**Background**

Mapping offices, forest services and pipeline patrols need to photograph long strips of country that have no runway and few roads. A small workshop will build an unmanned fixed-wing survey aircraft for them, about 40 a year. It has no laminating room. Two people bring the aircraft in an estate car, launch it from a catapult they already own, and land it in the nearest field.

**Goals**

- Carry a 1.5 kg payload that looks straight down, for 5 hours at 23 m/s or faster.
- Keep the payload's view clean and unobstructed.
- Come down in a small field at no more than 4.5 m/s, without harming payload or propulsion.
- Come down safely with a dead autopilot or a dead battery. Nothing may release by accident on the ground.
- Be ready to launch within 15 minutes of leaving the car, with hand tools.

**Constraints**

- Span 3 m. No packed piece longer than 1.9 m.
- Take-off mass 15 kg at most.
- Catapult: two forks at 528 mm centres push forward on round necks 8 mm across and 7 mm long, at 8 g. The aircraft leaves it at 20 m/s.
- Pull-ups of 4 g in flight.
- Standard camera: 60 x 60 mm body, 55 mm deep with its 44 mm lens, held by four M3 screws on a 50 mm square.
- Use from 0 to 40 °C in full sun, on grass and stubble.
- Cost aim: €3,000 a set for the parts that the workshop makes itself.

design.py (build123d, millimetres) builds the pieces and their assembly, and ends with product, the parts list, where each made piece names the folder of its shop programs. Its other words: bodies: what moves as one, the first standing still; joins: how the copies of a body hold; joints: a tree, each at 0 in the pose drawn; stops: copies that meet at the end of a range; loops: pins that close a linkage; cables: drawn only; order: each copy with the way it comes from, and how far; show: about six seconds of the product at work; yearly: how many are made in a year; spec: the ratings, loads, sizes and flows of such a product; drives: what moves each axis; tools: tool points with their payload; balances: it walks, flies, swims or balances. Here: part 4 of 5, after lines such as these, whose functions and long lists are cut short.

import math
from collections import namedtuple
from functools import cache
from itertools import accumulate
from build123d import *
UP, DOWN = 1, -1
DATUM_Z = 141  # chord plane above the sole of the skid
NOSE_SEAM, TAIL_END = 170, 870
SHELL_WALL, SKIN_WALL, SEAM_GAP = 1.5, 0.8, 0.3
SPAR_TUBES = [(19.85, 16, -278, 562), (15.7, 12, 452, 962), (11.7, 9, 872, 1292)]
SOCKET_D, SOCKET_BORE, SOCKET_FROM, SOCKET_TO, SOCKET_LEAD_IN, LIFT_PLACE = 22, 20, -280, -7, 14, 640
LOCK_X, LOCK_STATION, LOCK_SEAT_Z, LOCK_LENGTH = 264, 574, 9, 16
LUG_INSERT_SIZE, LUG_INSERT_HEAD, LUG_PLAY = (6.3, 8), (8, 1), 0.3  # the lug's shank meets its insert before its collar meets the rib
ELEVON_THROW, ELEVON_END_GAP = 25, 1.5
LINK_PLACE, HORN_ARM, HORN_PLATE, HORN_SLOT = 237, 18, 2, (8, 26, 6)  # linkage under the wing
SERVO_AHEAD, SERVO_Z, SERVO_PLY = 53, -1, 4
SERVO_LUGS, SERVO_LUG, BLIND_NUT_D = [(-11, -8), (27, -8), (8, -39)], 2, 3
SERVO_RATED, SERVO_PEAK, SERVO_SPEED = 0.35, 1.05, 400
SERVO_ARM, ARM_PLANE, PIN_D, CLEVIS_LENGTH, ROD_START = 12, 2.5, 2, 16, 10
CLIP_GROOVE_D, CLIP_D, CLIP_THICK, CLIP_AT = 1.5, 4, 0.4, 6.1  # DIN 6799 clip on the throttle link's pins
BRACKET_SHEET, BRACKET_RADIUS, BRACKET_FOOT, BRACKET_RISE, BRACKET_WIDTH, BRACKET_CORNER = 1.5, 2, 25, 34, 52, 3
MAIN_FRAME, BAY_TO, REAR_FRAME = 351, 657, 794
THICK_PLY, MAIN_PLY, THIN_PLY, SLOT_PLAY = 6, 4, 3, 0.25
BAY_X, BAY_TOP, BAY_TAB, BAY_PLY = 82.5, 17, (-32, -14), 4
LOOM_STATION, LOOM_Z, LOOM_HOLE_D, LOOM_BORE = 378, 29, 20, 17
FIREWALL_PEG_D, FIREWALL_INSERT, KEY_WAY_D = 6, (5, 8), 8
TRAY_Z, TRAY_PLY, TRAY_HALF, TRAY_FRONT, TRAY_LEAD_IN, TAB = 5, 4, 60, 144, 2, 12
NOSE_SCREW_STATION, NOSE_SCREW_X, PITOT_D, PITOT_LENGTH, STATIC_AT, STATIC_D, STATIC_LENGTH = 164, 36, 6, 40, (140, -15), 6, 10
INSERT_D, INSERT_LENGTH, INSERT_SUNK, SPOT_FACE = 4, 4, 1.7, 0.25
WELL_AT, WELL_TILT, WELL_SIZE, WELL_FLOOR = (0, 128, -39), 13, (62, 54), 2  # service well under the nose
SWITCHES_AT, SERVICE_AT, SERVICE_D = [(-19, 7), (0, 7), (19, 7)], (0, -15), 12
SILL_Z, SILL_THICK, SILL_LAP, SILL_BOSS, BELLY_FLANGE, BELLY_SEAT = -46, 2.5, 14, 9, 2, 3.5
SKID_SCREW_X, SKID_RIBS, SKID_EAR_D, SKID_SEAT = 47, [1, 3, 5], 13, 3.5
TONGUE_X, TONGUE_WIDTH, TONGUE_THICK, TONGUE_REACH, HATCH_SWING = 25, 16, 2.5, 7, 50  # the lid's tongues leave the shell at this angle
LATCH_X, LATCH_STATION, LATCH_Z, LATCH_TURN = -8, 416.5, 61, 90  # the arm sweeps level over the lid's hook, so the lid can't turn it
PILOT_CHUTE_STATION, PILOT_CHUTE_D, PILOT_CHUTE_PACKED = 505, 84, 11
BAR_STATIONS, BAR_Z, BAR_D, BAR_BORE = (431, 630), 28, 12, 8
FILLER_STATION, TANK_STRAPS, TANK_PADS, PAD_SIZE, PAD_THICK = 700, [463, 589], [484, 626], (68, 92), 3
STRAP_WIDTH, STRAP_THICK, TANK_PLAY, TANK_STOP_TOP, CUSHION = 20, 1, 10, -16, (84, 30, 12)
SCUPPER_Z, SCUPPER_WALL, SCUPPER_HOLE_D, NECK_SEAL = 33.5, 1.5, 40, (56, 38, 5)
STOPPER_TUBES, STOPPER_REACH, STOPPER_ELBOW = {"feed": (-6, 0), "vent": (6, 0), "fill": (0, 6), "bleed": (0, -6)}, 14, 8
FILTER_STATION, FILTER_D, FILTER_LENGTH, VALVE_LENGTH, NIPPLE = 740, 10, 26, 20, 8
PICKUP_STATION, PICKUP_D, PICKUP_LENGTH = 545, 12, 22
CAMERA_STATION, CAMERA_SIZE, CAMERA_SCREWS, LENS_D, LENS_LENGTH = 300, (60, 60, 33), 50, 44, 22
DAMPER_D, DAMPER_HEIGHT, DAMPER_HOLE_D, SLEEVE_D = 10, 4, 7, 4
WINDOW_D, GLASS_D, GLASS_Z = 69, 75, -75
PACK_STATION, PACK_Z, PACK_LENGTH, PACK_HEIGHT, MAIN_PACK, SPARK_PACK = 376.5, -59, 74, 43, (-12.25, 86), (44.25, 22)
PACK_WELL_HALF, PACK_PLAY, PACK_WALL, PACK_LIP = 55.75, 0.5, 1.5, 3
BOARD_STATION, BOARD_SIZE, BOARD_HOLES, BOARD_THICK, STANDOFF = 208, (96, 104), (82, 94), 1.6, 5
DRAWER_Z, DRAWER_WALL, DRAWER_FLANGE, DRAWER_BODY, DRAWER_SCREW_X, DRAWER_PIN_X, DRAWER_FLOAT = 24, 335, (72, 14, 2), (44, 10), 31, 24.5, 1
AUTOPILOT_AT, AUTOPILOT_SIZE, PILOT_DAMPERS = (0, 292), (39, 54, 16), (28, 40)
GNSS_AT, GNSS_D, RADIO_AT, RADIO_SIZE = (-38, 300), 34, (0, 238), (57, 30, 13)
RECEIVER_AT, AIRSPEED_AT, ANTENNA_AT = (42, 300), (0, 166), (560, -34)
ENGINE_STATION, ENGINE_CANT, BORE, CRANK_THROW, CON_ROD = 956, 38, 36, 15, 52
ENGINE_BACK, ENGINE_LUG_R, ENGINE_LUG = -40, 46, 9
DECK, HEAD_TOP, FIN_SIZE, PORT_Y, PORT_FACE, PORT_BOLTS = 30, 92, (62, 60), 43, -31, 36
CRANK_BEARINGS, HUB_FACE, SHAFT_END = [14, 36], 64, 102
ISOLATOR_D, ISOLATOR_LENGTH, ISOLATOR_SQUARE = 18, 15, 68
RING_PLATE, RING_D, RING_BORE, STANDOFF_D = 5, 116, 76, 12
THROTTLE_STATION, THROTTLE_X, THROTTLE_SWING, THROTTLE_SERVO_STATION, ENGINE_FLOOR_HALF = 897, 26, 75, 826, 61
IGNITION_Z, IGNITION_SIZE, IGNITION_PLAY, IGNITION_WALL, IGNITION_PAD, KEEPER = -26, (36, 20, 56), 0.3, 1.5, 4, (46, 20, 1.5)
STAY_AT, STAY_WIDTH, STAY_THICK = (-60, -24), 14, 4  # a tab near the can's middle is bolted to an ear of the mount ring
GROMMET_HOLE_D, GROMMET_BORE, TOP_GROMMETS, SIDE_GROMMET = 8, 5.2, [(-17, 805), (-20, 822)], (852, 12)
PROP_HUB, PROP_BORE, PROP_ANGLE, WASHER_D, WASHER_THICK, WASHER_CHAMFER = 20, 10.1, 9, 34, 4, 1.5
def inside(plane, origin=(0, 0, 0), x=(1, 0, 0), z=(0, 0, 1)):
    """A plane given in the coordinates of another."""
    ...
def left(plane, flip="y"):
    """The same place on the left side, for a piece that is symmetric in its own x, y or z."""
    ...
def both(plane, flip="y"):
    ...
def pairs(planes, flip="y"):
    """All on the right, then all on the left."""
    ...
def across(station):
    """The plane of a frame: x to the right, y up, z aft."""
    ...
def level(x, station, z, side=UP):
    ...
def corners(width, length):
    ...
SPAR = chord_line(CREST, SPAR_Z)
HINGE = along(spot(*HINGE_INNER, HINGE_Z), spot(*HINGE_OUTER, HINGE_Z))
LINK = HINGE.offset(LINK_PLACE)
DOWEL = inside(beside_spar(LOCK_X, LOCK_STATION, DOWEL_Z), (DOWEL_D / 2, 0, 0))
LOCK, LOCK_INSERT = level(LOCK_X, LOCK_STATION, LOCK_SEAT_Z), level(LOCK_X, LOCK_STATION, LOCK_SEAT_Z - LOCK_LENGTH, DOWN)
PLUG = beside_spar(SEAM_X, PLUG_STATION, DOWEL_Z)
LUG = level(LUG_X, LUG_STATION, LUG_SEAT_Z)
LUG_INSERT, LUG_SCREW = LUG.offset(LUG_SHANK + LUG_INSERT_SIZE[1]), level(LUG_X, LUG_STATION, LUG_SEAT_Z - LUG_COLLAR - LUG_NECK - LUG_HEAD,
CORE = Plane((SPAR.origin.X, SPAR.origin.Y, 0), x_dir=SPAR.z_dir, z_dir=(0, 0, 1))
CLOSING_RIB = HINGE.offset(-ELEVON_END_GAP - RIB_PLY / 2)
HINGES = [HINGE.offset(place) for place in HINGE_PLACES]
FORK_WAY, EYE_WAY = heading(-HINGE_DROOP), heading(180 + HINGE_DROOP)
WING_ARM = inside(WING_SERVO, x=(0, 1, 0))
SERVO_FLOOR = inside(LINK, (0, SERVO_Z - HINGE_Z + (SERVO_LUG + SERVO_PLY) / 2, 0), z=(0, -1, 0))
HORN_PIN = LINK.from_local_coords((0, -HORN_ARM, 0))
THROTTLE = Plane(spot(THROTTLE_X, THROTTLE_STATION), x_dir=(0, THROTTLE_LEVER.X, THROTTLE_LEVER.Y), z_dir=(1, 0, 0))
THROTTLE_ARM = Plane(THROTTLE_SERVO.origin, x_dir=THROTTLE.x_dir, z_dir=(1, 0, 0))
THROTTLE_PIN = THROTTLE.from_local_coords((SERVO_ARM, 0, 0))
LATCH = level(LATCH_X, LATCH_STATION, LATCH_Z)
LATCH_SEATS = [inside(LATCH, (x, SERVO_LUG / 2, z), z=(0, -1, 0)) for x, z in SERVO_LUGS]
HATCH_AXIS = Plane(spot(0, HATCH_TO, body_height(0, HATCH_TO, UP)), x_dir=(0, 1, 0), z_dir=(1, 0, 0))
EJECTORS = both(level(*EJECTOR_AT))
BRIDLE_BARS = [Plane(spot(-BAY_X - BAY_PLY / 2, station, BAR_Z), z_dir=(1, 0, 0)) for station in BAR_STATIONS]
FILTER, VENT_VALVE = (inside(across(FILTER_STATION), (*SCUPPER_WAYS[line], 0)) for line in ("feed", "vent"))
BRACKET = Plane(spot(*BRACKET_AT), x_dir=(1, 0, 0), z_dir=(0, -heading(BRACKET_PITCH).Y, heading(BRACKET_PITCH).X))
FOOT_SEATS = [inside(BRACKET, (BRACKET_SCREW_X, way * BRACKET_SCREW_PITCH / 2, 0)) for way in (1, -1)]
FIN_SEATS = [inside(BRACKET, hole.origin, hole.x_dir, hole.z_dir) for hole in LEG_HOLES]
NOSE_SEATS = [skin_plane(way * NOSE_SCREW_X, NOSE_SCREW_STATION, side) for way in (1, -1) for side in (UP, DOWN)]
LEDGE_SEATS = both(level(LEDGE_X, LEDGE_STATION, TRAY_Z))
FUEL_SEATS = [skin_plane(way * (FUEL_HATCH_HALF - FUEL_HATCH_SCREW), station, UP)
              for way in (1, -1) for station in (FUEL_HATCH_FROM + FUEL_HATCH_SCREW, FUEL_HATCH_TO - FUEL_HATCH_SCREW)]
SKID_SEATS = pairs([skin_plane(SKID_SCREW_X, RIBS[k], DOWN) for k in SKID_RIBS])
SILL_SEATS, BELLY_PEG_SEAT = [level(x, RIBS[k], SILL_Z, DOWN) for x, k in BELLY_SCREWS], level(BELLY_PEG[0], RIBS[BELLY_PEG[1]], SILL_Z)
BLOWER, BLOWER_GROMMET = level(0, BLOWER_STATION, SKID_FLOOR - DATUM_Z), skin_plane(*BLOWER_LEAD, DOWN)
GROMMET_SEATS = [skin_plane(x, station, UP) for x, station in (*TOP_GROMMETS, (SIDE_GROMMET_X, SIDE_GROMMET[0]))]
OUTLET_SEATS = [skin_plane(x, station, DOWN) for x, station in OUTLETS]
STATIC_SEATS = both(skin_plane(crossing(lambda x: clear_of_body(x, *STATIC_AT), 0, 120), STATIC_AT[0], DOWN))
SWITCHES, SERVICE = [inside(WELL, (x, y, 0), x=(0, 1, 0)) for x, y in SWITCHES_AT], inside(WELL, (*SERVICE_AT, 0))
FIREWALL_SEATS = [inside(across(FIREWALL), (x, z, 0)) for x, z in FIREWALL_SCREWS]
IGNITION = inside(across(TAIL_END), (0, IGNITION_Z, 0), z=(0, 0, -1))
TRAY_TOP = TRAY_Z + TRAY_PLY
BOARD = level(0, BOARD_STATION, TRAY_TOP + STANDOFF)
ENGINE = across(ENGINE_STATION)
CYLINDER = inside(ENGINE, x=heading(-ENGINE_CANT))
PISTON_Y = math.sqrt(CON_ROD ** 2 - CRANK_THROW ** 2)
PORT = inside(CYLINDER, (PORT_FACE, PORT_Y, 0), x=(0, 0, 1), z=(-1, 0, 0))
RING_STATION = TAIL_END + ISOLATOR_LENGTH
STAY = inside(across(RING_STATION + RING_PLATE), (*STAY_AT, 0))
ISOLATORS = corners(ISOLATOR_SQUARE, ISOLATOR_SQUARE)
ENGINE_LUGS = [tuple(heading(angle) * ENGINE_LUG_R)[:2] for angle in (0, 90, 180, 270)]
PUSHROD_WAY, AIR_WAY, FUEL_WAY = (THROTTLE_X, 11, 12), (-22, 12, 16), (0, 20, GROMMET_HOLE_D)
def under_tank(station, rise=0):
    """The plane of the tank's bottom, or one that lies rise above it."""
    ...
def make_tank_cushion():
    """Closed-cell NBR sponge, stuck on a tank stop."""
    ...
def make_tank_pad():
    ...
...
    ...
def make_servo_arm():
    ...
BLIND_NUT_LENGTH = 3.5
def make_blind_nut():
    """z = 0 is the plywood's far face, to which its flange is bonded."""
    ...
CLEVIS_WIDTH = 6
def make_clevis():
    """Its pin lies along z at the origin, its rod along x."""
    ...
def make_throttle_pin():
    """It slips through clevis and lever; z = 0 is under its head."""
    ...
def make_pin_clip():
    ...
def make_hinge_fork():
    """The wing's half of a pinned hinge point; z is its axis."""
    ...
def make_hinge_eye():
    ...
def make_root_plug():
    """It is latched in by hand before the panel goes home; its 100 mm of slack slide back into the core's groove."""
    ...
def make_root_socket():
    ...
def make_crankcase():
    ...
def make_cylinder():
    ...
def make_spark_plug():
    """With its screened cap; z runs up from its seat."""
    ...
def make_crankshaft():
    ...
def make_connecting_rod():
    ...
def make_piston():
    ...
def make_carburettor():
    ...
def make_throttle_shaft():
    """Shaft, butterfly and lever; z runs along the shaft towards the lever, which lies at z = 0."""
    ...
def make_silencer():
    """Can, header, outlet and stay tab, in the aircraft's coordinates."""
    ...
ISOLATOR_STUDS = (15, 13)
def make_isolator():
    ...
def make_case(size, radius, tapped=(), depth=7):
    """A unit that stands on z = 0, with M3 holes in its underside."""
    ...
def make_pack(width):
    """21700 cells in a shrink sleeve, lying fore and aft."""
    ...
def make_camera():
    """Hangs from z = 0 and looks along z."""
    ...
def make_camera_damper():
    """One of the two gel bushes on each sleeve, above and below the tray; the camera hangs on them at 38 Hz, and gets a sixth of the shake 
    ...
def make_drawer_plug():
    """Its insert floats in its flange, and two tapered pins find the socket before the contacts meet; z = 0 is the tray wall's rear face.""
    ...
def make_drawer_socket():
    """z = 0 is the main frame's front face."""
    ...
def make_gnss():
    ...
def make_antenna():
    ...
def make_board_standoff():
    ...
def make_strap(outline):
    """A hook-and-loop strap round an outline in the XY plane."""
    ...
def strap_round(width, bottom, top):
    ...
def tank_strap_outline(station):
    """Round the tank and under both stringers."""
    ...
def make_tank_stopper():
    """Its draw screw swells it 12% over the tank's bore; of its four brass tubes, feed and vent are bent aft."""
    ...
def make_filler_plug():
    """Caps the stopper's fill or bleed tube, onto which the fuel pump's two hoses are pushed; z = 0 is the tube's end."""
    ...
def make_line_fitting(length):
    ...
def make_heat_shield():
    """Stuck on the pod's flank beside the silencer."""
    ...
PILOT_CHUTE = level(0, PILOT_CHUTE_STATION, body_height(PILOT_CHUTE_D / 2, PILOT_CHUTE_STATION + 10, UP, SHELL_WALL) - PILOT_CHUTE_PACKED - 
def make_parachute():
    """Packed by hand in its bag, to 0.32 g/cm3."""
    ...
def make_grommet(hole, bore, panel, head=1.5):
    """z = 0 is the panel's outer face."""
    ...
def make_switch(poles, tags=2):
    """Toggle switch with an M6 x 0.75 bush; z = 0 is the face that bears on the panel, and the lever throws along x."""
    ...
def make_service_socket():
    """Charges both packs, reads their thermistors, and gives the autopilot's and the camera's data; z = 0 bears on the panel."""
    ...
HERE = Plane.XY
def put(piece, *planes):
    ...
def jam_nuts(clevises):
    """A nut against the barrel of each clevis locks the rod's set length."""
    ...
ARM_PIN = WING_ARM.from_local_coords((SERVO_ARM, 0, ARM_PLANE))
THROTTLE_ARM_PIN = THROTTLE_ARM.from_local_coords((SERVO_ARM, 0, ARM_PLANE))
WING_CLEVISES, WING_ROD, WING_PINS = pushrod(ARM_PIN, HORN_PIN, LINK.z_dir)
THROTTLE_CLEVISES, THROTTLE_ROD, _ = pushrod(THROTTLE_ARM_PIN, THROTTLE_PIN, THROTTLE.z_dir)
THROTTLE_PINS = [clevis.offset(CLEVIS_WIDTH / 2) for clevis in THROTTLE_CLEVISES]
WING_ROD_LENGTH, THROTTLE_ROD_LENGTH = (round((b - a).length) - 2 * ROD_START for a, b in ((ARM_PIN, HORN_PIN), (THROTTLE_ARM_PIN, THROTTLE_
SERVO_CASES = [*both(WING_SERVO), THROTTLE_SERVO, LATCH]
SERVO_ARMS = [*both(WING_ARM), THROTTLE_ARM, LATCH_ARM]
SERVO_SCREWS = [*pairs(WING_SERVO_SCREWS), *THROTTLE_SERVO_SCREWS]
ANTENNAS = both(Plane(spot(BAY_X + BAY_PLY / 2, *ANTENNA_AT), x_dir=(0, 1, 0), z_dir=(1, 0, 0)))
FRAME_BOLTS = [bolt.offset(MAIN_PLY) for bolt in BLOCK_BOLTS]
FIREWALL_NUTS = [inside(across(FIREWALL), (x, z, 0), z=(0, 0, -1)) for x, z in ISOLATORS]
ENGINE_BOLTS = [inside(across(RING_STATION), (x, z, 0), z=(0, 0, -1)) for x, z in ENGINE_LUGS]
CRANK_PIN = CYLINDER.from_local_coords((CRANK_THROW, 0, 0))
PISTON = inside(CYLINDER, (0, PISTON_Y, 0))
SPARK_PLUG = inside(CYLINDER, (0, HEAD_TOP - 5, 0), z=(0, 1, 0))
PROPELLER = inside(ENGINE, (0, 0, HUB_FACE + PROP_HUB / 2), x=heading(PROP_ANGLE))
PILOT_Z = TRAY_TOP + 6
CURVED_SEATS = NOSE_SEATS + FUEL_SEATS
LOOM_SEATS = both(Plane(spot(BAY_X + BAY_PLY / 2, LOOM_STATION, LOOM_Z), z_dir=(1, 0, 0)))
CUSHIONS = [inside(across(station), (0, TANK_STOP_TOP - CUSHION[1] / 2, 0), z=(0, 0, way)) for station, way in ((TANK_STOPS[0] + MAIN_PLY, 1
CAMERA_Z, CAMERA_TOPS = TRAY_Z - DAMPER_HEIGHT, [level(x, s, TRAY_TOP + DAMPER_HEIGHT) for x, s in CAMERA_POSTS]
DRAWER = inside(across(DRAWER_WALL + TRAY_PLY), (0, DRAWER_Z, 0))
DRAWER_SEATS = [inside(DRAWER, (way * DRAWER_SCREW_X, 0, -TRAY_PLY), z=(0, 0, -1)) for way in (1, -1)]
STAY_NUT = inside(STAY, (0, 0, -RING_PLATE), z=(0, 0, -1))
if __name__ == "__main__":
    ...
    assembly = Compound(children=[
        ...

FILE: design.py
        *put(make_centre_block(), HERE),  # Centre block
        *put(make_tube(SOCKET_D, SOCKET_BORE, SOCKET_TO - SOCKET_FROM), *both(SPAR.offset(SOCKET_FROM))),  # Joiner socket
        *put(make_stub_rib_right(), HERE),  # Stub rib right
        *put(make_stub_rib_left(), HERE),  # Stub rib left
        *put(make_launch_lug(), *both(LUG)),  # Launch lug
        *put(make_belly_hatch(), HERE),  # Belly hatch
        *put(make_skid(), HERE),  # Skid
        *put(make_airbag(), HERE),  # Airbag
        *put(make_airbag_blower(), HERE),  # Airbag blower
        *put(make_tail_bumper(), HERE),  # Tail bumper
        *put(make_window_bezel(), HERE),  # Window bezel
        *put(make_tube(GLASS_D, 0, 2), level(0, CAMERA_STATION, GLASS_Z)),  # Camera window
        *put(make_switch(1), SWITCHES[0].offset(-WELL_FLOOR)),  # Ignition switch
        *put(make_switch(2), SWITCHES[1].offset(-WELL_FLOOR)),  # Main switch
        *put(make_switch(1, 3), SWITCHES[2].offset(-WELL_FLOOR)),  # Arming switch
        *put(make_nut(6, 10, 3.2), *SWITCHES),  # Switch nut
        *put(make_service_socket(), SERVICE.offset(-WELL_FLOOR)),  # Service socket
        *put(make_nut(SERVICE_D, 14, 3), SERVICE),  # Socket nut
        *put(make_grommet(GROMMET_HOLE_D, GROMMET_BORE, SHELL_WALL, 2.5), *GROMMET_SEATS, *OUTLET_SEATS, BLOWER_GROMMET),  # Grommet
        *put(make_grommet(GROMMET_HOLE_D, GROMMET_BORE, THICK_PLY), inside(across(TAIL_END), (*FUEL_WAY[:2], 0))),  # Firewall grommet
        *put(make_grommet(LOOM_HOLE_D, LOOM_BORE, BAY_PLY), *LOOM_SEATS),  # Loom grommet
        *put(make_heat_shield(), HERE),  # Heat shield
        *put(make_parachute_tub(), HERE),  # Parachute tub
        *put(make_parachute_hatch(), HERE),  # Parachute hatch
        *put(make_ejector_spring(), *EJECTORS),  # Ejector spring
        *put(make_parachute(), HERE),  # Parachute
        *put(make_tube(PILOT_CHUTE_D, 0, PILOT_CHUTE_PACKED, 1), PILOT_CHUTE),  # Pilot chute
        *put(make_tube(BAR_D, BAR_BORE, 2 * BAY_X + BAY_PLY, 0.5), *BRIDLE_BARS),  # Bridle bar
        *put(make_fuel_hatch_rim(), HERE),  # Fuel hatch rim
        *put(make_fuel_hatch(), HERE),  # Fuel hatch

        *put(make_fuel_tank(), HERE),  # Fuel tank
        *put(make_tank_foam(), HERE),  # Tank foam
        *put(make_tank_pad(), *[under_tank(station, -PAD_THICK) for station in TANK_PADS]),  # Tank pad
        *put(make_tank_cushion(), *CUSHIONS),  # Tank cushion
        *put(make_neck_seal(), level(0, FILLER_STATION, SCUPPER_Z, DOWN)),  # Neck seal
        *put(make_strap(tank_strap_outline(TANK_STRAPS[0])), across(TANK_STRAPS[0])),  # Front tank strap
        *put(make_strap(tank_strap_outline(TANK_STRAPS[1])), across(TANK_STRAPS[1])),  # Rear tank strap
        *put(make_filler_plug(), *[inside(FILLER, (*STOPPER_TUBES[tube], STOPPER_REACH)) for tube in ("fill", "bleed")]),  # Filler plug
        *put(make_tank_stopper(), FILLER),  # Tank stopper
        *put(make_tube(PICKUP_D, 3, PICKUP_LENGTH, 2), PICKUP),  # Fuel pickup
        *put(make_line_fitting(FILTER_LENGTH), FILTER),  # Fuel filter
        *put(make_line_fitting(VALVE_LENGTH), VENT_VALVE),  # Vent valve

        *put(make_tray(), level(0, 0, TRAY_Z)),  # Tray
        *put(make_tray_wall(), inside(across(DRAWER_WALL), (0, TRAY_TOP, 0))),  # Tray wall
        *put(make_drawer_plug(), DRAWER),  # Drawer plug
        *put(make_drawer_socket(), inside(across(MAIN_FRAME), (0, DRAWER_Z, 0))),  # Drawer socket
        *put(make_pack_well(), across(0)),  # Pack well
        *put(make_pack(MAIN_PACK[1]), level(MAIN_PACK[0], PACK_STATION, PACK_Z)),  # Main pack
        *put(make_pack(SPARK_PACK[1]), level(SPARK_PACK[0], PACK_STATION, PACK_Z)),  # Ignition pack
        *put(make_strap(strap_round(2 * (PACK_WELL_HALF + PACK_LIP), 0, PACK_LIP)), level(0, PACK_FRONT - STRAP_THICK, PACK_Z + PACK_HEIGHT / 2)),  # Pack strap
        *put(make_power_board(), BOARD),  # Power board
        *put(make_board_standoff(), *[level(x, s, TRAY_TOP) for x, s in BOARD_POSTS]),  # Board standoff
        *put(make_case(AUTOPILOT_SIZE, 3), level(*AUTOPILOT_AT, PILOT_Z)),  # Autopilot
        *put(make_tube(8, 0, PILOT_Z - TRAY_TOP), *[level(AUTOPILOT_AT[0] + x, AUTOPILOT_AT[1] + y, TRAY_TOP) for x, y in corners(*PILOT_DAMPERS)]),  # Gel damper
        *put(make_gnss(), level(*GNSS_AT, TRAY_TOP)),  # Satellite receiver
        *put(make_case(RADIO_SIZE, 2, [(x, 0) for x, _ in RADIO_POSTS]), level(*RADIO_AT, TRAY_Z, DOWN)),  # Data radio
        *put(make_case((18, 32, 9), 2), level(*RECEIVER_AT, TRAY_TOP)),  # Control receiver
        *put(make_case((28, 18, 12), 2), level(*AIRSPEED_AT, TRAY_Z, DOWN)),  # Airspeed sensor
        *put(make_tube(PITOT_D, 2, PITOT_LENGTH, 0.8), across(0)),  # Pitot
        *put(make_tube(STATIC_D, 1.5, -STATIC_LENGTH, 0.3), *STATIC_SEATS),  # Static port
        *put(make_antenna(), *ANTENNAS),  # Antenna
        *put(make_camera(), level(0, CAMERA_STATION, CAMERA_Z, DOWN)),  # Camera
        *put(make_camera_damper(), *[level(x, s, z, side) for z, side in ((TRAY_Z, DOWN), (TRAY_TOP, UP)) for x, s in CAMERA_POSTS]),  # Camera damper
        *put(make_tube(SLEEVE_D, 3.2, -2 * DAMPER_HEIGHT - TRAY_PLY), *CAMERA_TOPS),  # Damper sleeve

        *put(make_crankcase(), ENGINE),  # Crankcase
        *put(make_cylinder(), CYLINDER),  # Cylinder
        *put(make_spark_plug(), SPARK_PLUG),  # Spark plug
        *put(make_carburettor(), ENGINE),  # Carburettor
        *put(make_throttle_shaft(), THROTTLE),  # Throttle shaft
        *put(make_crankshaft(), CYLINDER),  # Crankshaft
        *put(make_tube(28, 17.2, 8), *[ENGINE.offset(z) for z in CRANK_BEARINGS]),  # Crank bearing outer ring
        *put(make_tube(17.1, 12, 8), *[ENGINE.offset(z) for z in CRANK_BEARINGS]),  # Crank bearing inner ring
        *put(make_connecting_rod(), Plane(CRANK_PIN, x_dir=PISTON.origin - CRANK_PIN, z_dir=ENGINE.z_dir)),  # Connecting rod
        *put(make_piston(), PISTON),  # Piston
        *put(make_silencer(), HERE),  # Silencer
        *put(make_mount_ring(), across(RING_STATION)),  # Mount ring
        *put(make_engine_standoff(), *[inside(across(RING_STATION + RING_PLATE), (x, z, 0)) for x, z in ENGINE_LUGS]),  # Engine standoff
        *put(make_isolator(), *[inside(across(TAIL_END), (x, z, 0)) for x, z in ISOLATORS]),  # Isolator
        *put(make_case(IGNITION_SIZE, 2), IGNITION),  # Ignition unit
        *put(make_ignition_well(), IGNITION),  # Ignition well
        *put(make_tube(IGNITION_SIZE[1] - 2, 0, IGNITION_PAD), IGNITION.offset(IGNITION_SIZE[2] - 1)),  # Ignition pad
        *put(make_ignition_keeper(), across(TAIL_END)),  # Ignition keeper
        *put(make_propeller(), PROPELLER),  # Propeller
        *put(make_propeller_washer(), PROPELLER.offset(PROP_HUB / 2)),  # Propeller washer
        *put(make_nut(10, 16, 8.4, 3), PROPELLER.offset(PROP_HUB / 2 + WASHER_THICK)),  # Propeller nut

        *put(make_upper_skin_right(), HERE),  # Upper skin right
        *put(make_upper_skin_left(), HERE),  # Upper skin left
        *put(make_lower_skin_right(), HERE),  # Lower skin right

        *put(make_lower_skin_left(), HERE),  # Lower skin left
        *put(make_tube(*SPAR_TUBES[0][:2], SPAR_TUBES[0][3] - SPAR_TUBES[0][2], 0.5), *both(SPAR.offset(SPAR_TUBES[0][2]))),  # Inner spar
        *put(make_tube(*SPAR_TUBES[1][:2], SPAR_TUBES[1][3] - SPAR_TUBES[1][2], 0.5), *both(SPAR.offset(SPAR_TUBES[1][2]))),  # Middle spar
        *put(make_tube(*SPAR_TUBES[2][:2], SPAR_TUBES[2][3] - SPAR_TUBES[2][2], 0.3), *both(SPAR.offset(SPAR_TUBES[2][2]))),  # Outer spar
        *put(make_wing_core_right(), CORE),  # Wing core right
        *put(make_wing_core_left(), left(CORE, "x")),  # Wing core left
        *put(make_hinge_spar_right(), HINGE_SPAR_PLANE),  # Hinge spar right
        *put(make_hinge_spar_left(), left(HINGE_SPAR_PLANE, "z")),  # Hinge spar left
        *put(make_closing_rib(), *both(CLOSING_RIB, "z")),  # Closing rib
        *put(make_root_rib_right(), HERE),  # Root rib right
        *put(make_root_rib_left(), HERE),  # Root rib left
        *put(make_dowel(), *both(DOWEL, "x")),  # Dowel
        *put(make_root_plug(), *both(PLUG)),  # Root plug
        *put(make_root_socket(), *both(PLUG)),  # Root socket
        *put(make_tip_block_right(), HERE),  # Tip block right
        *put(make_tip_block_left(), HERE),  # Tip block left
        *put(make_winglet_right(), HERE),  # Winglet right
        *put(make_winglet_left(), HERE),  # Winglet left
        *put(make_winglet_bracket(), *both(BRACKET)),  # Winglet bracket
        *put(make_elevon_right(), ELEVON),  # Elevon right
        *put(make_elevon_left(), left(ELEVON, "x")),  # Elevon left
        *put(make_horn(), *both(HORN, "z")),  # Horn
        *put(make_hinge_fork(), *pairs(HINGES, "z")),  # Hinge fork
        *put(make_hinge_eye(), *pairs(HINGES, "z")),  # Hinge eye
        *put(make_servo_floor(), *both(SERVO_FLOOR, "z")),  # Servo floor
        *put(make_servo_cover_right(), HERE),  # Servo cover right
        *put(make_servo_cover_left(), HERE),  # Servo cover left

        *put(make_servo_case(), *SERVO_CASES),  # Servo
        *put(make_servo_output(), *SERVO_ARMS),  # Servo output
        *put(make_servo_arm(), *SERVO_ARMS),  # Servo arm
        *put(make_clevis(), *pairs(WING_CLEVISES)),  # Clevis
        *put(make_clevis(), *THROTTLE_CLEVISES),  # Throttle clevis
        *put(make_tube(2.5, 0, -WING_ROD_LENGTH, 0.3), *both(WING_ROD)),  # Elevon rod
        *put(make_tube(2.5, 0, -THROTTLE_ROD_LENGTH, 0.3), THROTTLE_ROD),  # Throttle rod
        *put(make_tube(PIN_D, 1.2, CLEVIS_WIDTH, 0.2), *pairs(WING_PINS)),  # Clevis pin
        *put(make_throttle_pin(), *THROTTLE_PINS),  # Throttle pin
        *put(make_pin_clip(), *[inside(pin, (0, 0, -CLIP_AT - CLIP_THICK - 0.02), x=pin.to_local_coords(pin.origin - Vector(0, 0, 1))) for pin in THROTTLE_PINS]),  # Pin clip
        *put(make_nut(2.5, 5, 2), *pairs(jam_nuts(WING_CLEVISES)), *jam_nuts(THROTTLE_CLEVISES)),  # Jam nut

        # Screws in metal threads are set with medium threadlocker, and hoses are wired on their barbs
        *put(cap_screw(2.5, 6), *[arm.offset(SPLINE_TOP + 1) for arm in SERVO_ARMS]),  # Arm screw
        *put(cap_screw(2, 6), *SERVO_SCREWS),  # Servo screw
        *put(make_blind_nut(), *[inside(seat, (0, 0, -SERVO_LUG - SERVO_PLY), z=(0, 0, -1)) for seat in SERVO_SCREWS]),  # Blind nut
        *put(make_screw(2.2, 6.5, 4.2, 1.8, 1.5, 0.45), *[seat.offset(SERVO_LUG) for seat in LATCH_SEATS[:2]]),  # Tapping screw
        *put(make_tube(INSERT_D, 3, -INSERT_LENGTH), *[seat.offset(-INSERT_SUNK) for seat in CURVED_SEATS], *LEDGE_SEATS, *pairs(FOOT_SEATS + FIN_SEATS), *both(LOCK_INSERT), *SKID_SEATS, *pairs(SILL_SEATS)),  # Insert
        *put(button_screw(6), *[seat.offset(-SPOT_FACE) for seat in CURVED_SEATS], *[seat.offset(BRACKET_SHEET) for seat in pairs(FOOT_SEATS + FIN_SEATS)]),  # Cover screw
        *put(button_screw(8), *[seat.offset(TRAY_PLY) for seat in LEDGE_SEATS], *[level(x, s, TRAY_Z, DOWN) for x, s in GNSS_POSTS], *[level(x, s, TRAY_TOP) for x, s in RADIO_POSTS], *DRAWER_SEATS),  # Tray screw
        *put(make_tube(9, 3.2, 0.8), *CAMERA_TOPS),  # Damper washer
        *put(button_screw(20), *[seat.offset(0.8) for seat in CAMERA_TOPS]),  # Camera screw
        *put(button_screw(5), *[level(x, s, BOARD.origin.Z + BOARD_THICK) for x, s in BOARD_POSTS]),  # Board screw
        *put(make_nut(3, 5.5, 2.4), *[level(x, s, TRAY_Z, DOWN) for x, s in BOARD_POSTS]),  # Standoff nut
        *put(button_screw(LOCK_LENGTH), *both(LOCK)),  # Lock screw
        *put(make_tube(FIREWALL_INSERT[0], 4, -FIREWALL_INSERT[1]), *FIREWALL_SEATS),  # Firewall insert
        *put(make_tube(12, 4.3, 1), *[seat.offset(THICK_PLY) for seat in FIREWALL_SEATS[:3]]),  # Firewall washer
        *put(cap_screw(4, 14), *[seat.offset(THICK_PLY + under) for seat, under in zip(FIREWALL_SEATS, (1, 1, 1, KEEPER[2], KEEPER[2]))]),  # Firewall screw
        *put(make_countersunk_screw(), *[seat.offset(SKID_SEAT) for seat in SKID_SEATS]),  # Skid screw
        *put(button_screw(8), *[seat.offset(BELLY_SEAT) for seat in pairs(SILL_SEATS)]),  # Belly screw
        *put(make_lug_insert(), *both(LUG_INSERT)),  # Lug insert
        *put(make_screw(4, 35, 7.6, 2.2, 2.5, 0.75), *both(LUG_SCREW)),  # Lug screw
        *put(make_tube(10, 5.3, 1), *FRAME_BOLTS, *FIREWALL_NUTS, STAY.offset(STAY_THICK)),  # Washer
        *put(cap_screw(5, 16), *[bolt.offset(1) for bolt in FRAME_BOLTS]),  # Block bolt
        *put(make_nut(5, 8, 4.7, 1.5), *[nut.offset(1) for nut in FIREWALL_NUTS], *[inside(across(RING_STATION + RING_PLATE), (x, z, 0)) for x, z in ISOLATORS], STAY_NUT),  # Lock nut
        *put(cap_screw(5, 40), *ENGINE_BOLTS),  # Engine bolt
        *put(cap_screw(5, 12), *[inside(PORT, (way * PORT_BOLTS / 2, 0, 4)) for way in (1, -1)]),  # Silencer bolt
        *put(cap_screw(5, 20), STAY.offset(STAY_THICK + 1)),  # Stay bolt
    ])


# ---------------------------------------------------------------- Product

def xyz(v):
    return [round(c, 4) for c in Vector(v)]


def place(point):
    return xyz(Vector(point) + Vector(0, 0, DATUM_Z))


def hand_of(v, hand):
    """A point or direction of the right side, on the right (1) or the left (-1)."""
    return Vector(hand * v.X, v.Y, v.Z)


def copies(name, first, last=None):
    return [f"{name}-{k}" for k in range(first, (last or first) + 1)]


def made(name, material, finish, **more):
    return {name: {"folder": name.lower().replace(" ", "_"), "material": material, "finish": finish, **more}}


def thread(d, pitch, first, last, male=False):
    return {"male": male, "d": d, "pitch": pitch, "from": xyz(first), "to": xyz(last)}


def tapped(d, pitch, planes, depth):
    return [thread(d, pitch, plane.origin, plane.offset(-depth).origin) for plane in planes]


def underside(points, depth=7):
    return tapped(3, 0.5, [Plane((x, y, 0), z_dir=(0, 0, -1)) for x, y in points], depth)


def bought(name, finish, grams, **more):
    return {"bought": name, "finish": finish, "grams": grams, **more}


def step(names, way, travel=40):
    return {"put": names, "from": xyz(way), "travel": travel}


def each(names, planes, travel=20):
    """One step a copy, each along its own axis."""
    return [step([name], plane.z_dir, travel) for name, plane in zip(names, planes)]


def group(name, first, *steps):
    return {"group": name, "steps": [{"put": first}, *steps]}


PAINT, PLY, NYLON = "#cfdde9 paint", "birch", "#d9d9d4 plastic"
ENGINE_NAME = "two-stroke petrol engine 30 cm3 2.3 kW 8500 rpm, rear carburettor, Hall timing sensor"
SERVO_NAME = f"brushless wing servo 30 x 10 x 35, 7.4 V 1.3 A, {SERVO_PEAK} N m, travel 120 deg, 0.15 s/60 deg, steel gears 320:1, two ball bearings, magnetic encoder, fail-safe position"
AIRBAG_NAME = "vented two-chamber landing airbag 460 x 260 x 260, 25 L, in a peel-open valise, with brushless blower 6 to 17 V 11 W, 180 L/min, 3 kPa, and non-return flap"
HINGE_NAME, ROOT_PLUG_NAME = "pinned nylon hinge point 3.2", "keyed, shrouded 3-pin push-pull connector pair 10 mm, 5 A"
SIDES = (("right", 1, 1), ("left", -1, 2))
SEAM_STRIPS = [f"{end} seam strip {side}" for end in ("Front", "Rear") for side in ("right", "left")]
CLEVIS_THREAD = [thread(2.5, 0.45, (CLEVIS_LENGTH, 0, 0), (ROD_START - 1.5, 0, 0))]
CLEVISES = copies("Clevis", 1, 4) + copies("Throttle clevis", 1, 2)
ABOVE, BELOW, FORE, AFT = (0, 0, 1), (0, 0, -1), (0, 1, 0), (0, -1, 0)
ENGINE_PARTS = ["Crankcase-1", "Cylinder-1", "Spark plug-1", "Carburettor-1", "Throttle shaft-1", "Crankshaft-1", *copies("Crank bearing outer ring", 1, 2),
                *copies("Crank bearing inner ring", 1, 2), "Connecting rod-1", "Piston-1"]

pieces = {}
for name in ("Upper shell", "Lower shell", "Upper skin right", "Upper skin left", "Lower skin right", "Lower skin left"):
    pieces |= made(name, "ASA", PAINT)
for name in ("Nose cap", "Parachute hatch", "Fuel hatch", "Winglet right", "Winglet left", "Servo cover right", "Servo cover left", "Parachute tub",
             "Belly hatch", "Skid", "Tail bumper"):
    pieces |= made(name, "PA12", PAINT)
for name in ("Nose ring", "Stub rib right", "Stub rib left", "Root rib right", "Root rib left", "Tip block right", "Tip block left", "Window bezel",
             "Belly sill right", "Belly sill left", "Tail ring", "Fuel hatch rim", "Ignition well", "Pack well", *SEAM_STRIPS):
    pieces |= made(name, "PA12", NYLON)
for name in ("Main frame", "Bay wall", "Front tank stop", "Rear tank stop", "Rear frame", "Engine bay floor", "Tray",
             "Tray wall", "Hinge spar right", "Hinge spar left", "Closing rib", "Servo floor"):
    pieces |= made(name, "plywood", PLY)
pieces |= {
    **made("Firewall", "plywood", "#34372c paint"),
    **made("Wing core right", "foam", "#9fc3dd plastic"),
    **made("Wing core left", "foam", "#9fc3dd plastic"),
    **made("Tank cushion", "foam", "black rubber"),
    **made("Neck seal", "foam", "black rubber"),
    **made("Ignition keeper", "aluminium 5052-H32", "aluminium"),
    **made("Elevon right", "cedar", PAINT),
    **made("Elevon left", "cedar", PAINT),
    **made("Horn", "phenolic laminate", "#3a2a1c plastic"),
    **made("Winglet bracket", "aluminium 5052-H32", PAINT),
    **made("Centre block", "aluminium 7075-T6", "aluminium", threads=tapped(5, 0.8, BLOCK_BOLTS, BLOCK_BOLT_DEPTH)),
    **made("Launch lug", "aluminium 7075-T6", "aluminium"),
    **made("Dowel", "stainless steel 303", "stainless steel"),
    **made("Mount ring", "aluminium 6061-T6", "aluminium"),
    **made("Engine standoff", "aluminium 6061-T6", "black anodised aluminium"),
    **made("Propeller", "beech", "#a8591c paint"),
    **made("Propeller washer", "aluminium 6061-T6", "aluminium"),
    **made("Fuel tank", "HDPE", "#e8e4d2 plastic"),
    **made("Tank pad", "rubber NBR", "black rubber"),
    **made("Ejector spring", "stainless steel 304", "stainless steel"),
    **made("Power board", "FR4", "green plastic"),

    "Crankcase": bought(ENGINE_NAME, "#2f3436 paint", 290, material="aluminium A380", threads=[thread(5, 0.8, (x, y, ENGINE_BACK), (x, y, ENGINE_BACK + ENGINE_LUG)) for x, y in ENGINE_LUGS]),
    "Cylinder": bought(ENGINE_NAME, "#383a3c paint", 240, material="aluminium A380",
                       threads=[thread(5, 0.8, (PORT_FACE, PORT_Y, way * PORT_BOLTS / 2), (PORT_FACE + 11, PORT_Y, way * PORT_BOLTS / 2)) for way in (1, -1)]),
    "Spark plug": bought(ENGINE_NAME, "black rubber", 25),
    "Carburettor": bought(ENGINE_NAME, "aluminium", 85),
    "Throttle shaft": bought(ENGINE_NAME, "brass", 7),
    "Crankshaft": bought(ENGINE_NAME, "steel", 200, material="alloy steel 42CrMo4", threads=[thread(10, 1.5, (0, 0, SHAFT_END), (0, 0, HUB_FACE + PROP_HUB), True)]),
    "Crank bearing outer ring": bought(ENGINE_NAME, "steel", 15),
    "Crank bearing inner ring": bought(ENGINE_NAME, "steel", 7),
    "Connecting rod": bought(ENGINE_NAME, "steel", 24),
    "Piston": bought(ENGINE_NAME, "aluminium", 36),
    "Silencer": bought("welded aluminium canister silencer with header and stay tab, for 30 cm3", "#8f8d86 paint", 135, material="aluminium 6061-T6"),
    "Isolator": bought("rubber bobbin mount 18 x 15, M5 studs", "black rubber", 12,
                       threads=[thread(5, 0.8, (0, 0, -ISOLATOR_STUDS[0]), (0, 0, 0), True), thread(5, 0.8, (0, 0, ISOLATOR_LENGTH + ISOLATOR_STUDS[1]), (0, 0, ISOLATOR_LENGTH), True)]),
    "Ignition unit": bought("screened capacitor-discharge ignition 6 to 8.4 V 0.6 A", "aluminium", 120),
    "Ignition switch": bought("sealed toggle switch 28 V 5 A, M6 x 0.75 bush", "chrome", 6, threads=[thread(6, 0.75, (0, 0, 6), (0, 0, 0), True)]),
    "Main switch": bought("sealed two-pole toggle switch 28 V 5 A, M6 x 0.75 bush", "chrome", 8, threads=[thread(6, 0.75, (0, 0, 6), (0, 0, 0), True)]),
    "Arming switch": bought("sealed toggle switch on-off-(on) with locking lever, 28 V 5 A, M6 x 0.75 bush", "chrome", 7, threads=[thread(6, 0.75, (0, 0, 6), (0, 0, 0), True)]),
    "Service socket": bought("sealed keyed panel socket, 12 contacts 3 A, M12 x 1 bush", "chrome", 9, threads=[thread(SERVICE_D, 1, (0, 0, 9), (0, 0, 0), True)]),
    "Socket nut": bought("panel nut M12 x 1", "chrome", 1.5, threads=[thread(SERVICE_D, 1, (0, 0, 3), (0, 0, 0))]),
    "Ignition pad": bought("self-adhesive foam disc 18 x 4", "black rubber", 0.2, material="foam"),
    "Switch nut": {"bought": "ISO4035 M6x0.75"},
    "Propeller nut": {"bought": "ISO7040 M10"},
    "Filler plug": bought("NBR cap for a 4 mm tube", "black rubber", 0.3, material="rubber NBR"),
    "Tank stopper": bought("expanding NBR tank stopper for a 20 mm hole, with draw screw and four brass tubes", "black rubber", 15, material="rubber NBR"),
    "Fuel pickup": bought("weighted felt fuel pickup", "brass", 14),
    "Fuel filter": bought("in-line fuel filter 10 x 26 with two barbs", "aluminium", 5),
    "Vent valve": bought("two-way tank vent valve 10 x 20 with two barbs, opens inward at 0.5 kPa and outward at 10 kPa", "aluminium", 4),
    "Tank foam": bought("reticulated polyurethane fuel-tank foam, 21 kg/m3, 97% open", "dark grey plastic", 66, material="foam"),
    **{f"{end} tank strap": bought("hook-and-loop strap 20 x 500", "black fabric", 8, material="fabric", flexible=True) for end in ("Front", "Rear")},
    "Pack strap": bought("hook-and-loop strap 20 x 300", "black fabric", 5, material="fabric", flexible=True),
    "Parachute": bought("annular recovery parachute 3 m in a deployment bag, reefed by a slider, 3.7 m/s at 13 kg", "orange fabric", 520, material="fabric"),
    "Pilot chute": bought("spring-loaded pilot chute 0.5 m, 12 N when packed to 84 x 11, pulls 17 N at 14 m/s", "orange fabric", 30, material="fabric"),
    "Airbag": bought(AIRBAG_NAME, "grey fabric", 70, material="fabric"),
    "Airbag blower": bought(AIRBAG_NAME, "black plastic", 38),
    "Grommet": bought("rubber grommet for an 8 mm hole", "black rubber", 0.4, material="rubber NBR"),
    "Firewall grommet": bought("rubber grommet for an 8 mm hole in a 6 mm panel", "black rubber", 0.6, material="rubber NBR"),
    "Loom grommet": bought("rubber grommet for a 20 mm hole in a 4 mm panel", "black rubber", 1.2, material="rubber NBR"),
    "Heat shield": bought("self-adhesive aluminised glass cloth, cut to 78 x 38", "aluminium", 2, material="glass"),
    "Camera window": bought("optical glass disc 75 x 2", "clear", 22, material="glass"),

    "Main pack": bought("lithium-ion pack 4S2P 21700, 14.4 V 10 Ah, with protection, balancer and thermistor", "blue plastic", 580),
    "Ignition pack": bought("lithium-ion pack 2S 21700, 7.2 V 5 Ah, with protection, balancer and thermistor", "yellow plastic", 145),
    "Drawer plug": bought("floating drawer plug with guide pins, 20 contacts 5 A and 2 coaxial", "black plastic", 16,
                          threads=[thread(3, 0.5, (way * DRAWER_SCREW_X, 0, 0), (way * DRAWER_SCREW_X, 0, 6)) for way in (1, -1)]),
    "Drawer socket": bought("sealed drawer socket, 20 contacts 5 A and 2 coaxial", "black plastic", 14),
    "Autopilot": bought("autopilot 5 V 0.5 A with gyros, accelerometers, barometer and thermocouple inputs", "dark grey plastic", 45),
    "Satellite receiver": bought("GNSS receiver with antenna and compass, 5 V 0.1 A", "black plastic", 25, threads=underside([(0, s - GNSS_AT[1]) for _, s in GNSS_POSTS])),
    "Data radio": bought("telemetry radio 900 MHz, 5 V 0.8 A", "aluminium", 30, threads=underside([(x, 0) for x, _ in RADIO_POSTS])),
    "Control receiver": bought("hand-control receiver 2.4 GHz, 5 V 0.1 A", "black plastic", 7),
    "Airspeed sensor": bought("air-data sensor 5 V, differential and static pressure", "black plastic", 8),
    "Pitot": bought("pitot probe 6 x 40", "stainless steel", 6),
    "Static port": bought("flush static port 6 x 10", "aluminium", 0.8),
    "Antenna": bought("self-adhesive strip dipole 100 x 12", "black plastic", 3),
    "Camera": bought("mapping camera 26 MP with 25 mm lens, 12 to 17 V 0.5 A", "black paint", 350, threads=underside(corners(CAMERA_SCREWS, CAMERA_SCREWS), 9)),
    "Gel damper": bought("self-adhesive gel damper 8 x 6", "blue rubber", 0.4, material="rubber"),
    "Camera damper": bought("silicone gel bush 10 x 4 for a 7 mm hole, 2.4 N/mm", "blue rubber", 0.4, material="rubber"),
    "Damper sleeve": bought("spacer sleeve 4 x 3.2 x 12", "brass", 0.5),
    "Damper washer": bought("large washer ISO 7093 M3", "zinc steel", 0.35),
    "Board standoff": bought("hexagon standoff M3 x 5, male and female", "brass", 1.4, threads=[thread(3, 0.5, (0, 0, -7), (0, 0, 0), True), thread(3, 0.5, (0, 0, STANDOFF), (0, 0, STANDOFF - 4.2))]),

    "Joiner socket": bought(f"roll-wrapped carbon tube 22 x 20 H9, {SOCKET_TO - SOCKET_FROM} long", "black plastic", 27),
    "Inner spar": bought("roll-wrapped carbon tube 20 x 16, ground to 19.85, 840 long", "black plastic", 141),
    "Middle spar": bought("roll-wrapped carbon tube 16 x 12, ground to 15.7, 510 long", "black plastic", 64),
    "Outer spar": bought("roll-wrapped carbon tube 12 x 9, ground to 11.7, 420 long", "black plastic", 29),
    "Bridle bar": bought("roll-wrapped carbon tube 12 x 8, 169 long", "black plastic", 16),
    "Root plug": bought(ROOT_PLUG_NAME, "black plastic", 3),
    "Root socket": bought(ROOT_PLUG_NAME, "black plastic", 3),
    "Hinge fork": bought(HINGE_NAME, "white plastic", 0.25, material="PA6"),
    "Hinge eye": bought(HINGE_NAME, "white plastic", 0.2, material="PA6"),
    "Servo": bought(SERVO_NAME, "#b3261e paint", 26),
    "Servo output": bought(SERVO_NAME, "steel", 2, threads=[thread(2.5, 0.45, (0, 0, SPLINE_TOP), (0, 0, SPLINE_TOP - 7))]),
    "Servo arm": bought("aluminium servo arm 12 mm, 25-tooth spline", "aluminium", 0.8),
    "Clevis": bought("steel clevis M2.5", "zinc steel", 1.3, threads=CLEVIS_THREAD),
    "Throttle clevis": bought("glass-nylon clevis M2.5, insulating", "black plastic", 0.3, material="PA6-GF30", threads=CLEVIS_THREAD),
    "Elevon rod": {"bought": f"ROD M2.5x{WING_ROD_LENGTH}"},
    "Throttle rod": {"bought": f"ROD M2.5x{THROTTLE_ROD_LENGTH}"},
    "Clevis pin": bought("slotted spring pin ISO 8752 2 x 6, 2.3 across until it is driven", "blackened steel", 0.1, material="spring steel"),
    "Throttle pin": bought("headed clevis pin 2 h11 x 8, grooved for a clip", "stainless steel", 0.3),
    "Pin clip": {"bought": "DIN6799 1.5"},
    "Jam nut": {"bought": "ISO4032 M2.5"},
    "Arm screw": {"bought": "ISO4762 M2.5x6"},
    "Servo screw": {"bought": "ISO4762 M2x6"},
    "Blind nut": bought("flanged bond-in blind nut M2", "zinc steel", 0.3, threads=[thread(2, 0.4, (0, 0, -BLIND_NUT_LENGTH), (0, 0, 0.7))]),
    "Tapping screw": {"bought": "TAPPING 2.2x6.5"},
    "Insert": {"bought": "INSERT M3x4"},
    "Cover screw": {"bought": "ISO7380 M3x6", "finish": "blackened steel"},
    "Tray screw": {"bought": "ISO7380 M3x8"},
    "Camera screw": {"bought": "ISO7380 M3x20"},
    "Firewall insert": {"bought": "INSERT M4x8"},
    "Firewall screw": {"bought": "ISO4762 M4x14"},
    "Firewall washer": bought("large washer ISO 7093 M4", "zinc steel", 0.8),
    "Board screw": {"bought": "ISO7380 M3x5"},
    "Lock screw": {"bought": "ISO7380 M3x16", "finish": "blackened steel"},
    "Standoff nut": {"bought": "ISO4032 M3"},
    "Skid screw": {"bought": "ISO10642 M3x8"},
    "Belly screw": {"bought": "ISO7380 M3x8"},
    "Lug insert": bought("headed brass heat-set insert M4, 6.3 x 8, head 8 x 1", "brass", 1.6, threads=[thread(4, 0.7, (0, 0, -LUG_INSERT_SIZE[1]), (0, 0, LUG_INSERT_HEAD[1]))]),
    "Lug screw": {"bought": "ISO7380 M4x35"},
    "Washer": {"bought": "ISO7089 M5"},
    "Block bolt": {"bought": "ISO4762 M5x16"},
    "Lock nut": {"bought": "ISO7040 M5"},
    "Engine bolt": {"bought": "ISO4762 M5x40"},
    "Silencer bolt": {"bought": "ISO4762 M5x12"},
    "Stay bolt": {"bought": "ISO4762 M5x20"},
}


def joined(how, first, *others):
    return [[first, other, how] for other in others]


def servo_shaft(n):
    return [f"Servo output-{n}", f"Servo arm-{n}", f"Arm screw-{n}"]


def rod_parts(n, rod, pins):
    return [*CLEVISES[2 * n - 2:2 * n], rod, *pins, *copies("Jam nut", 2 * n - 1, 2 * n)]


def hinge(name, on, at, axis, **more):
    return {"name": name, "type": "hinge", "on": on, "moves": name, "at": place(at), "axis": xyz(axis), **more}


def servo_drive(joint, n, ratio=1):
    return {"joint": joint, "by": [f"Servo-{n}", f"Servo output-{n}"], "rated": round(SERVO_RATED * ratio, 2), "peak": round(SERVO_PEAK * ratio, 2),
            "speed": int(SERVO_SPEED / ratio), "brake": False}


def servo_group(n):
    axis = SERVO_ARMS[n - 1].z_dir
    return group(f"servo {n}", [f"Servo-{n}", f"Servo output-{n}"], step([f"Servo arm-{n}"], axis, 10), step([f"Arm screw-{n}"], axis, 12))


def rod_group(n, rod, way):
    return group(f"pushrod {n}", [rod], step([f"Jam nut-{2 * n - 1}"], way, 12), step([f"Jam nut-{2 * n}"], -way, 12),
                 step([CLEVISES[2 * n - 2]], way, 12), step([CLEVISES[2 * n - 1]], -way, 12))


BODY_FRAMES = ["Main frame-1", "Rear frame-1", "Tail ring-1", "Nose ring-1", "Stub rib right-1", "Stub rib left-1", *copies("Bay wall", 1, 2), "Heat shield-1",
               *(f"{name}-1" for name in SEAM_STRIPS)]
SILLS, SKID_INSERTS, SILL_INSERTS = ["Belly sill right-1", "Belly sill left-1"], copies("Insert", 21, 26), [copies("Insert", 27, 31), copies("Insert", 32, 36)]
joins = [
    *joined("glue", "Lower shell-1", "Upper shell-1", *BODY_FRAMES, *SILLS, "Front tank stop-1", "Rear tank stop-1", "Tail bumper-1", "Window bezel-1"),
    *joined("glue", "Upper shell-1", *BODY_FRAMES, "Parachute tub-1", "Fuel hatch rim-1"),
    *joined("glue", "Belly hatch-1", *copies("Tank pad", 1, 2)),
    *joined("glue", "Rear tank stop-1", *SILLS),
    *joined("glue", "Main frame-1", "Nose ring-1", "Drawer socket-1", "Pack well-1", "Front seam strip right-1", "Front seam strip left-1"),
    *joined("glue", "Parachute tub-1", *copies("Bridle bar", 1, 2), *copies("Ejector spring", 1, 2)),
    *joined("glue", "Ignition well-1", "Firewall-1", "Ignition pad-1"),
    ["Skid-1", "Airbag blower-1", "glue"], ["Fuel hatch rim-1", "Neck seal-1", "glue"],
    ["Front tank stop-1", "Tank cushion-1", "glue"], ["Rear tank stop-1", "Tank cushion-2", "glue"],
    *joined("glue", "Engine bay floor-1", "Firewall-1", *copies("Blind nut", 11, 13)),
    *joined("glue", "Window bezel-1", "Camera window-1"),
    *joined("glue", "Nose cap-1", "Pitot-1", *copies("Static port", 1, 2)),
    *joined("glue", "Tray-1", "Control receiver-1", "Airspeed sensor-1", "Tray wall-1", *copies("Gel damper", 1, 4)),
    *joined("glue", "Autopilot-1", *copies("Gel damper", 1, 4)),
    ["Parachute-1", "Parachute tub-1", "rests"], ["Pilot chute-1", "Parachute-1", "rests"],
    *joined("snap", "Fuel hatch rim-1", "Fuel filter-1", "Vent valve-1"),
    *[[f"Pin clip-{n}", f"Throttle pin-{n}", "snap"] for n in (1, 2)],
    *joined("snap", "Upper shell-1", *copies("Grommet", 1, 3)),
    *joined("snap", "Lower shell-1", *copies("Grommet", 4, 5)),
    ["Belly hatch-1", "Grommet-6", "snap"], ["Firewall-1", "Firewall grommet-1", "snap"],
    *[[f"Bay wall-{n}", f"Loom grommet-{n}", "snap"] for n in (1, 2)],
    *joined("press", "Nose ring-1", *copies("Insert", 1, 4), *copies("Insert", 9, 10)),
    *joined("press", "Fuel hatch rim-1", *copies("Insert", 5, 8)),
    *joined("press", "Belly hatch-1", *SKID_INSERTS),
    *joined("press", "Tail ring-1", *copies("Firewall insert", 1, 5)),
    *joined("press", "Tank stopper-1", "Fuel tank-1", *copies("Filler plug", 1, 2)),
    *[[f"Clevis pin-{n}", clevis, "press"] for n, clevis in enumerate(CLEVISES[:4], 1)],
    *joined("tie", "Front tank strap-1", "Fuel tank-1", "Belly hatch-1"),
    *joined("tie", "Rear tank strap-1", "Fuel tank-1", "Belly hatch-1"),
    *joined("tie", "Pack strap-1", "Pack well-1"),
]
bodies = {
    "airframe": ["Lower shell-1"],
    "propeller": ["Crankshaft-1", *copies("Crank bearing inner ring", 1, 2), "Propeller-1", "Propeller washer-1", "Propeller nut-1"],
    "connecting rod": ["Connecting rod-1"],
    "piston": ["Piston-1"],
    "throttle": ["Throttle shaft-1"],
    "throttle servo": servo_shaft(3),
    "throttle rod": rod_parts(3, "Throttle rod-1", copies("Throttle pin", 1, 2) + copies("Pin clip", 1, 2)),
    "latch": servo_shaft(4),
    "hatch": ["Parachute hatch-1"],
    "fuel pickup": ["Fuel pickup-1"],
}
joints = [
    hinge("propeller", "airframe", ENGINE.offset(CRANK_BEARINGS[1]).origin, ENGINE.z_dir, lifted=True),
    hinge("connecting rod", "propeller", CRANK_PIN, ENGINE.z_dir),
    {"name": "piston", "type": "slide", "on": "airframe", "moves": "piston", "at": place(PISTON.origin), "axis": xyz(CYLINDER.y_dir),
     "range": [round(CON_ROD + way * CRANK_THROW - PISTON_Y, 2) for way in (-1, 1)]},
    hinge("throttle", "airframe", THROTTLE.origin, THROTTLE.z_dir, range=[0, THROTTLE_SWING]),
    hinge("throttle servo", "airframe", THROTTLE_ARM.origin, THROTTLE.z_dir),
    hinge("throttle rod", "throttle servo", THROTTLE_ARM_PIN, THROTTLE.z_dir),
    hinge("latch", "airframe", LATCH.origin, LATCH.z_dir, range=[0, LATCH_TURN]),
    # The lid has no pin: it tips over its rear edge, and flies off at the end of this range
    hinge("hatch", "airframe", HATCH_AXIS.origin, HATCH_AXIS.z_dir, range=[0, HATCH_SWING], after={"latch": LATCH_TURN}, holds_by="load", lifts_off=True),
    {"name": "fuel pickup", "type": "ball", "on": "airframe", "moves": "fuel pickup", "at": place(PICKUP.offset(PICKUP_LENGTH).origin), "axis": xyz(PICKUP.z_dir), "slack": True},
]

loops = [
    {"between": ["connecting rod", "piston"], "at": place(PISTON.origin), "axis": xyz(ENGINE.z_dir)},
    {"between": ["throttle rod", "throttle"], "at": place(THROTTLE_PIN), "axis": xyz(THROTTLE.z_dir)},
]
drives = [
    {"joint": "propeller", "by": ["Crankcase-1", "Crankshaft-1"], "rated": 2.58, "peak": 2.9, "speed": 8500 * 6, "brake": False},
    servo_drive("throttle", 3),
    servo_drive("latch", 4),
]
panel_steps = []

for side, hand, n in SIDES:
    out, ahead, hinge_way = (hand_of(v, hand) for v in (SPAR.z_dir, HINGE.x_dir, HINGE.z_dir))
    upper, lower, root, stub, tip, rear, elevon, winglet, cover, core = (f"{name} {side}-1" for name in (
        "Upper skin", "Lower skin", "Root rib", "Stub rib", "Tip block", "Hinge spar", "Elevon", "Winglet", "Servo cover", "Wing core"))
    forks, eyes = (copies(name, 4 * n - 3, 4 * n) for name in ("Hinge fork", "Hinge eye"))
    tip_inserts, fin_inserts = copies("Insert", 7 + 4 * n, 8 + 4 * n), copies("Insert", 9 + 4 * n, 10 + 4 * n)
    blind_nuts, screws = (copies(name, 5 * n - 4, 5 * n) for name in ("Blind nut", "Servo screw"))
    joins += [
        *joined("glue", f"Bay wall-{n}", "Main frame-1", SILLS[n - 1], "Front tank stop-1", *copies("Bridle bar", 1, 2), f"Antenna-{n}", "Parachute tub-1"),
        *joined("glue", f"Joiner socket-{n}", "Centre block-1", f"Bay wall-{n}", stub),
        *joined("glue", stub, f"Root socket-{n}"),
        *joined("glue", f"Inner spar-{n}", root, f"Middle spar-{n}"),
        *joined("glue", f"Outer spar-{n}", tip, f"Middle spar-{n}"),
        *joined("glue", core, f"Inner spar-{n}", f"Middle spar-{n}", f"Outer spar-{n}", rear, f"Servo floor-{n}", f"Closing rib-{n}"),
        *joined("glue", root, f"Dowel-{n}"),
        *joined("glue", f"Servo floor-{n}", rear, *blind_nuts),
        *joined("glue", rear, f"Closing rib-{n}", *forks),
        *joined("glue", upper, lower, root, tip, rear, core, f"Closing rib-{n}"),
        *joined("glue", lower, root, tip, rear, core, f"Closing rib-{n}"),
        *joined("glue", elevon, f"Horn-{n}", *eyes),
        *joined("press", stub, f"Lug insert-{n}", f"Insert-{18 + n}"),
        *joined("press", SILLS[n - 1], *SILL_INSERTS[n - 1]),
        *joined("press", tip, *tip_inserts),
        *joined("press", winglet, *fin_inserts),
    ]
    # Positive is trailing edge down on both sides
    axis = hinge_way * hand
    bodies |= {f"{side} elevon": [elevon, f"Horn-{n}", *eyes], f"{side} servo": servo_shaft(n), f"{side} rod": rod_parts(n, f"Elevon rod-{n}", copies("Clevis pin", 2 * n - 1, 2 * n))}
    joints += [hinge(f"{side} elevon", "airframe", hand_of(LINK.origin, hand), axis, range=[-ELEVON_THROW, ELEVON_THROW]),
               hinge(f"{side} servo", "airframe", hand_of(WING_ARM.origin, hand), axis),
               hinge(f"{side} rod", f"{side} servo", hand_of(ARM_PIN, hand), axis)]
    loops.append({"between": [f"{side} rod", f"{side} elevon"], "at": place(hand_of(HORN_PIN, hand)), "axis": xyz(axis)})
    drives.append(servo_drive(f"{side} elevon", n, HORN_ARM / SERVO_ARM))
    fork_way, eye_way = (hand_of(HINGE.from_local_coords(tuple(way)) - HINGE.origin, hand) for way in (FORK_WAY, EYE_WAY))
    foot_way, fin_way = (hand_of(seat.z_dir, hand) for seat in (FOOT_SEATS[0], FIN_SEATS[0]))
    panel_steps += [
        servo_group(n),
        group(f"servo floor {n}", [f"Servo floor-{n}"], step(blind_nuts, ABOVE, 10)),
        rod_group(n, f"Elevon rod-{n}", hand_of(WING_ROD.z_dir, hand)),
        group(f"{side} elevon", [elevon], step([f"Horn-{n}"], hand_of(ELEVON.z_dir, hand), 20), *[step([fork, eye], -eye_way, 25) for fork, eye in zip(forks, eyes)]),
        group(f"{side} winglet", [winglet],
              step(fin_inserts, fin_way, 10), step([f"Winglet bracket-{n}"], (-hand, 0, 0), 30), step(copies("Cover screw", 7 + 4 * n, 8 + 4 * n), fin_way, 12)),
        group(f"{side} panel", [f"Inner spar-{n}"],
              step([f"Middle spar-{n}"], out, 130), step([f"Outer spar-{n}"], out, 110), step([root], -out, 330),
              step([f"Dowel-{n}"], -out, 40), step([core], ABOVE), step([f"@servo floor {n}"], BELOW),
              step([tip], out, 40), step(tip_inserts, foot_way, 10), step([rear], -ahead, 20), step([f"Closing rib-{n}"], -ahead, 50),
              step([lower], BELOW), step([upper], ABOVE), step([f"@{side} elevon"], -fork_way, 70),
              step([f"@servo {n}"], BELOW), step(screws[:3], BELOW, 20), step([f"@pushrod {n}"], BELOW),
              step(copies("Clevis pin", 2 * n - 1, 2 * n), hinge_way, 8), step([cover], BELOW), step(screws[3:], BELOW, 20),
              step([f"@{side} winglet"], (hand, 0, 0), 20), step(copies("Cover screw", 5 + 4 * n, 6 + 4 * n), foot_way, 12)),
        step([f"Root plug-{n}"], out, 15),
        step([f"@{side} panel"], out, 320),
        step([f"Lock screw-{n}"], ABOVE, 20),
    ]

order = [
    {"put": ["Lower shell-1"]},
    *[group(f"{side} sill", [SILLS[n - 1]], step(SILL_INSERTS[n - 1], BELOW, 10)) for side, _, n in SIDES],
    step(["@right sill", "@left sill", "Window bezel-1"], ABOVE, 100), step(["Camera window-1"], ABOVE, 100),
    step(["Tail bumper-1"], BELOW), *each(copies("Grommet", 4, 5), OUTLET_SEATS, 10),
    group("nose ring", ["Nose ring-1"], *each(copies("Insert", 1, 4) + copies("Insert", 9, 10), NOSE_SEATS + LEDGE_SEATS, 8)),
    group("carry-through", ["Main frame-1"],
          step(["Drawer socket-1", "Pack well-1"], FORE, 80), step(["Centre block-1"], AFT), step(copies("Washer", 1, 2), FORE), step(copies("Block bolt", 1, 2), FORE), step(["@nose ring"], FORE, 20),
          step(copies("Bay wall", 1, 2), AFT, 80), *each(copies("Loom grommet", 1, 2), LOOM_SEATS, 10),
          step(["Front tank stop-1"], BELOW, 70),
          *each(copies("Antenna", 1, 2), ANTENNAS), *each(copies("Joiner socket", 1, 2), both(SPAR), 90),
          *each(["Stub rib right-1", "Stub rib left-1"], both(SPAR), 40), *each(copies("Root socket", 1, 2), both(SPAR), 30),
          step(copies("Lug insert", 1, 2), ABOVE, 25), step(copies("Insert", 19, 20), BELOW, 25)),
    step(["@carry-through"], ABOVE, 130), step(copies("Launch lug", 1, 2), BELOW, 30), step(copies("Lug screw", 1, 2), BELOW, 40),
    group("tail ring", ["Tail ring-1"], step(copies("Firewall insert", 1, 5), AFT, 12)),
    group("rear frame", ["Rear frame-1"], step(["Rear seam strip right-1"], (1, 0, 0), 20), step(["Rear seam strip left-1"], (-1, 0, 0), 20)),
    step(["@tail ring", "@rear frame", "Rear tank stop-1", "Front seam strip right-1", "Front seam strip left-1"], ABOVE, 90),
    step(copies("Tank cushion", 1, 2), ABOVE, 130),
    servo_group(4),
    group("tub", ["Parachute tub-1"], step(["@servo 4"], ABOVE, 60), step(copies("Tapping screw", 1, 2), AFT, 12), step(copies("Ejector spring", 1, 2), ABOVE, 30)),
    step(["@tub"], ABOVE, 70), step(copies("Bridle bar", 1, 2), (1, 0, 0), 180),
    group("fuel hatch rim", ["Fuel hatch rim-1"], *each(copies("Insert", 5, 8), FUEL_SEATS, 8), step(["Neck seal-1"], BELOW, 10)),
    group("deck", ["Upper shell-1"], step(["@fuel hatch rim"], BELOW, 90), *each(copies("Grommet", 1, 3), GROMMET_SEATS, 10)),
    step(["@deck"], ABOVE, 100), step(["Heat shield-1"], (-1, 0, 0), 20),
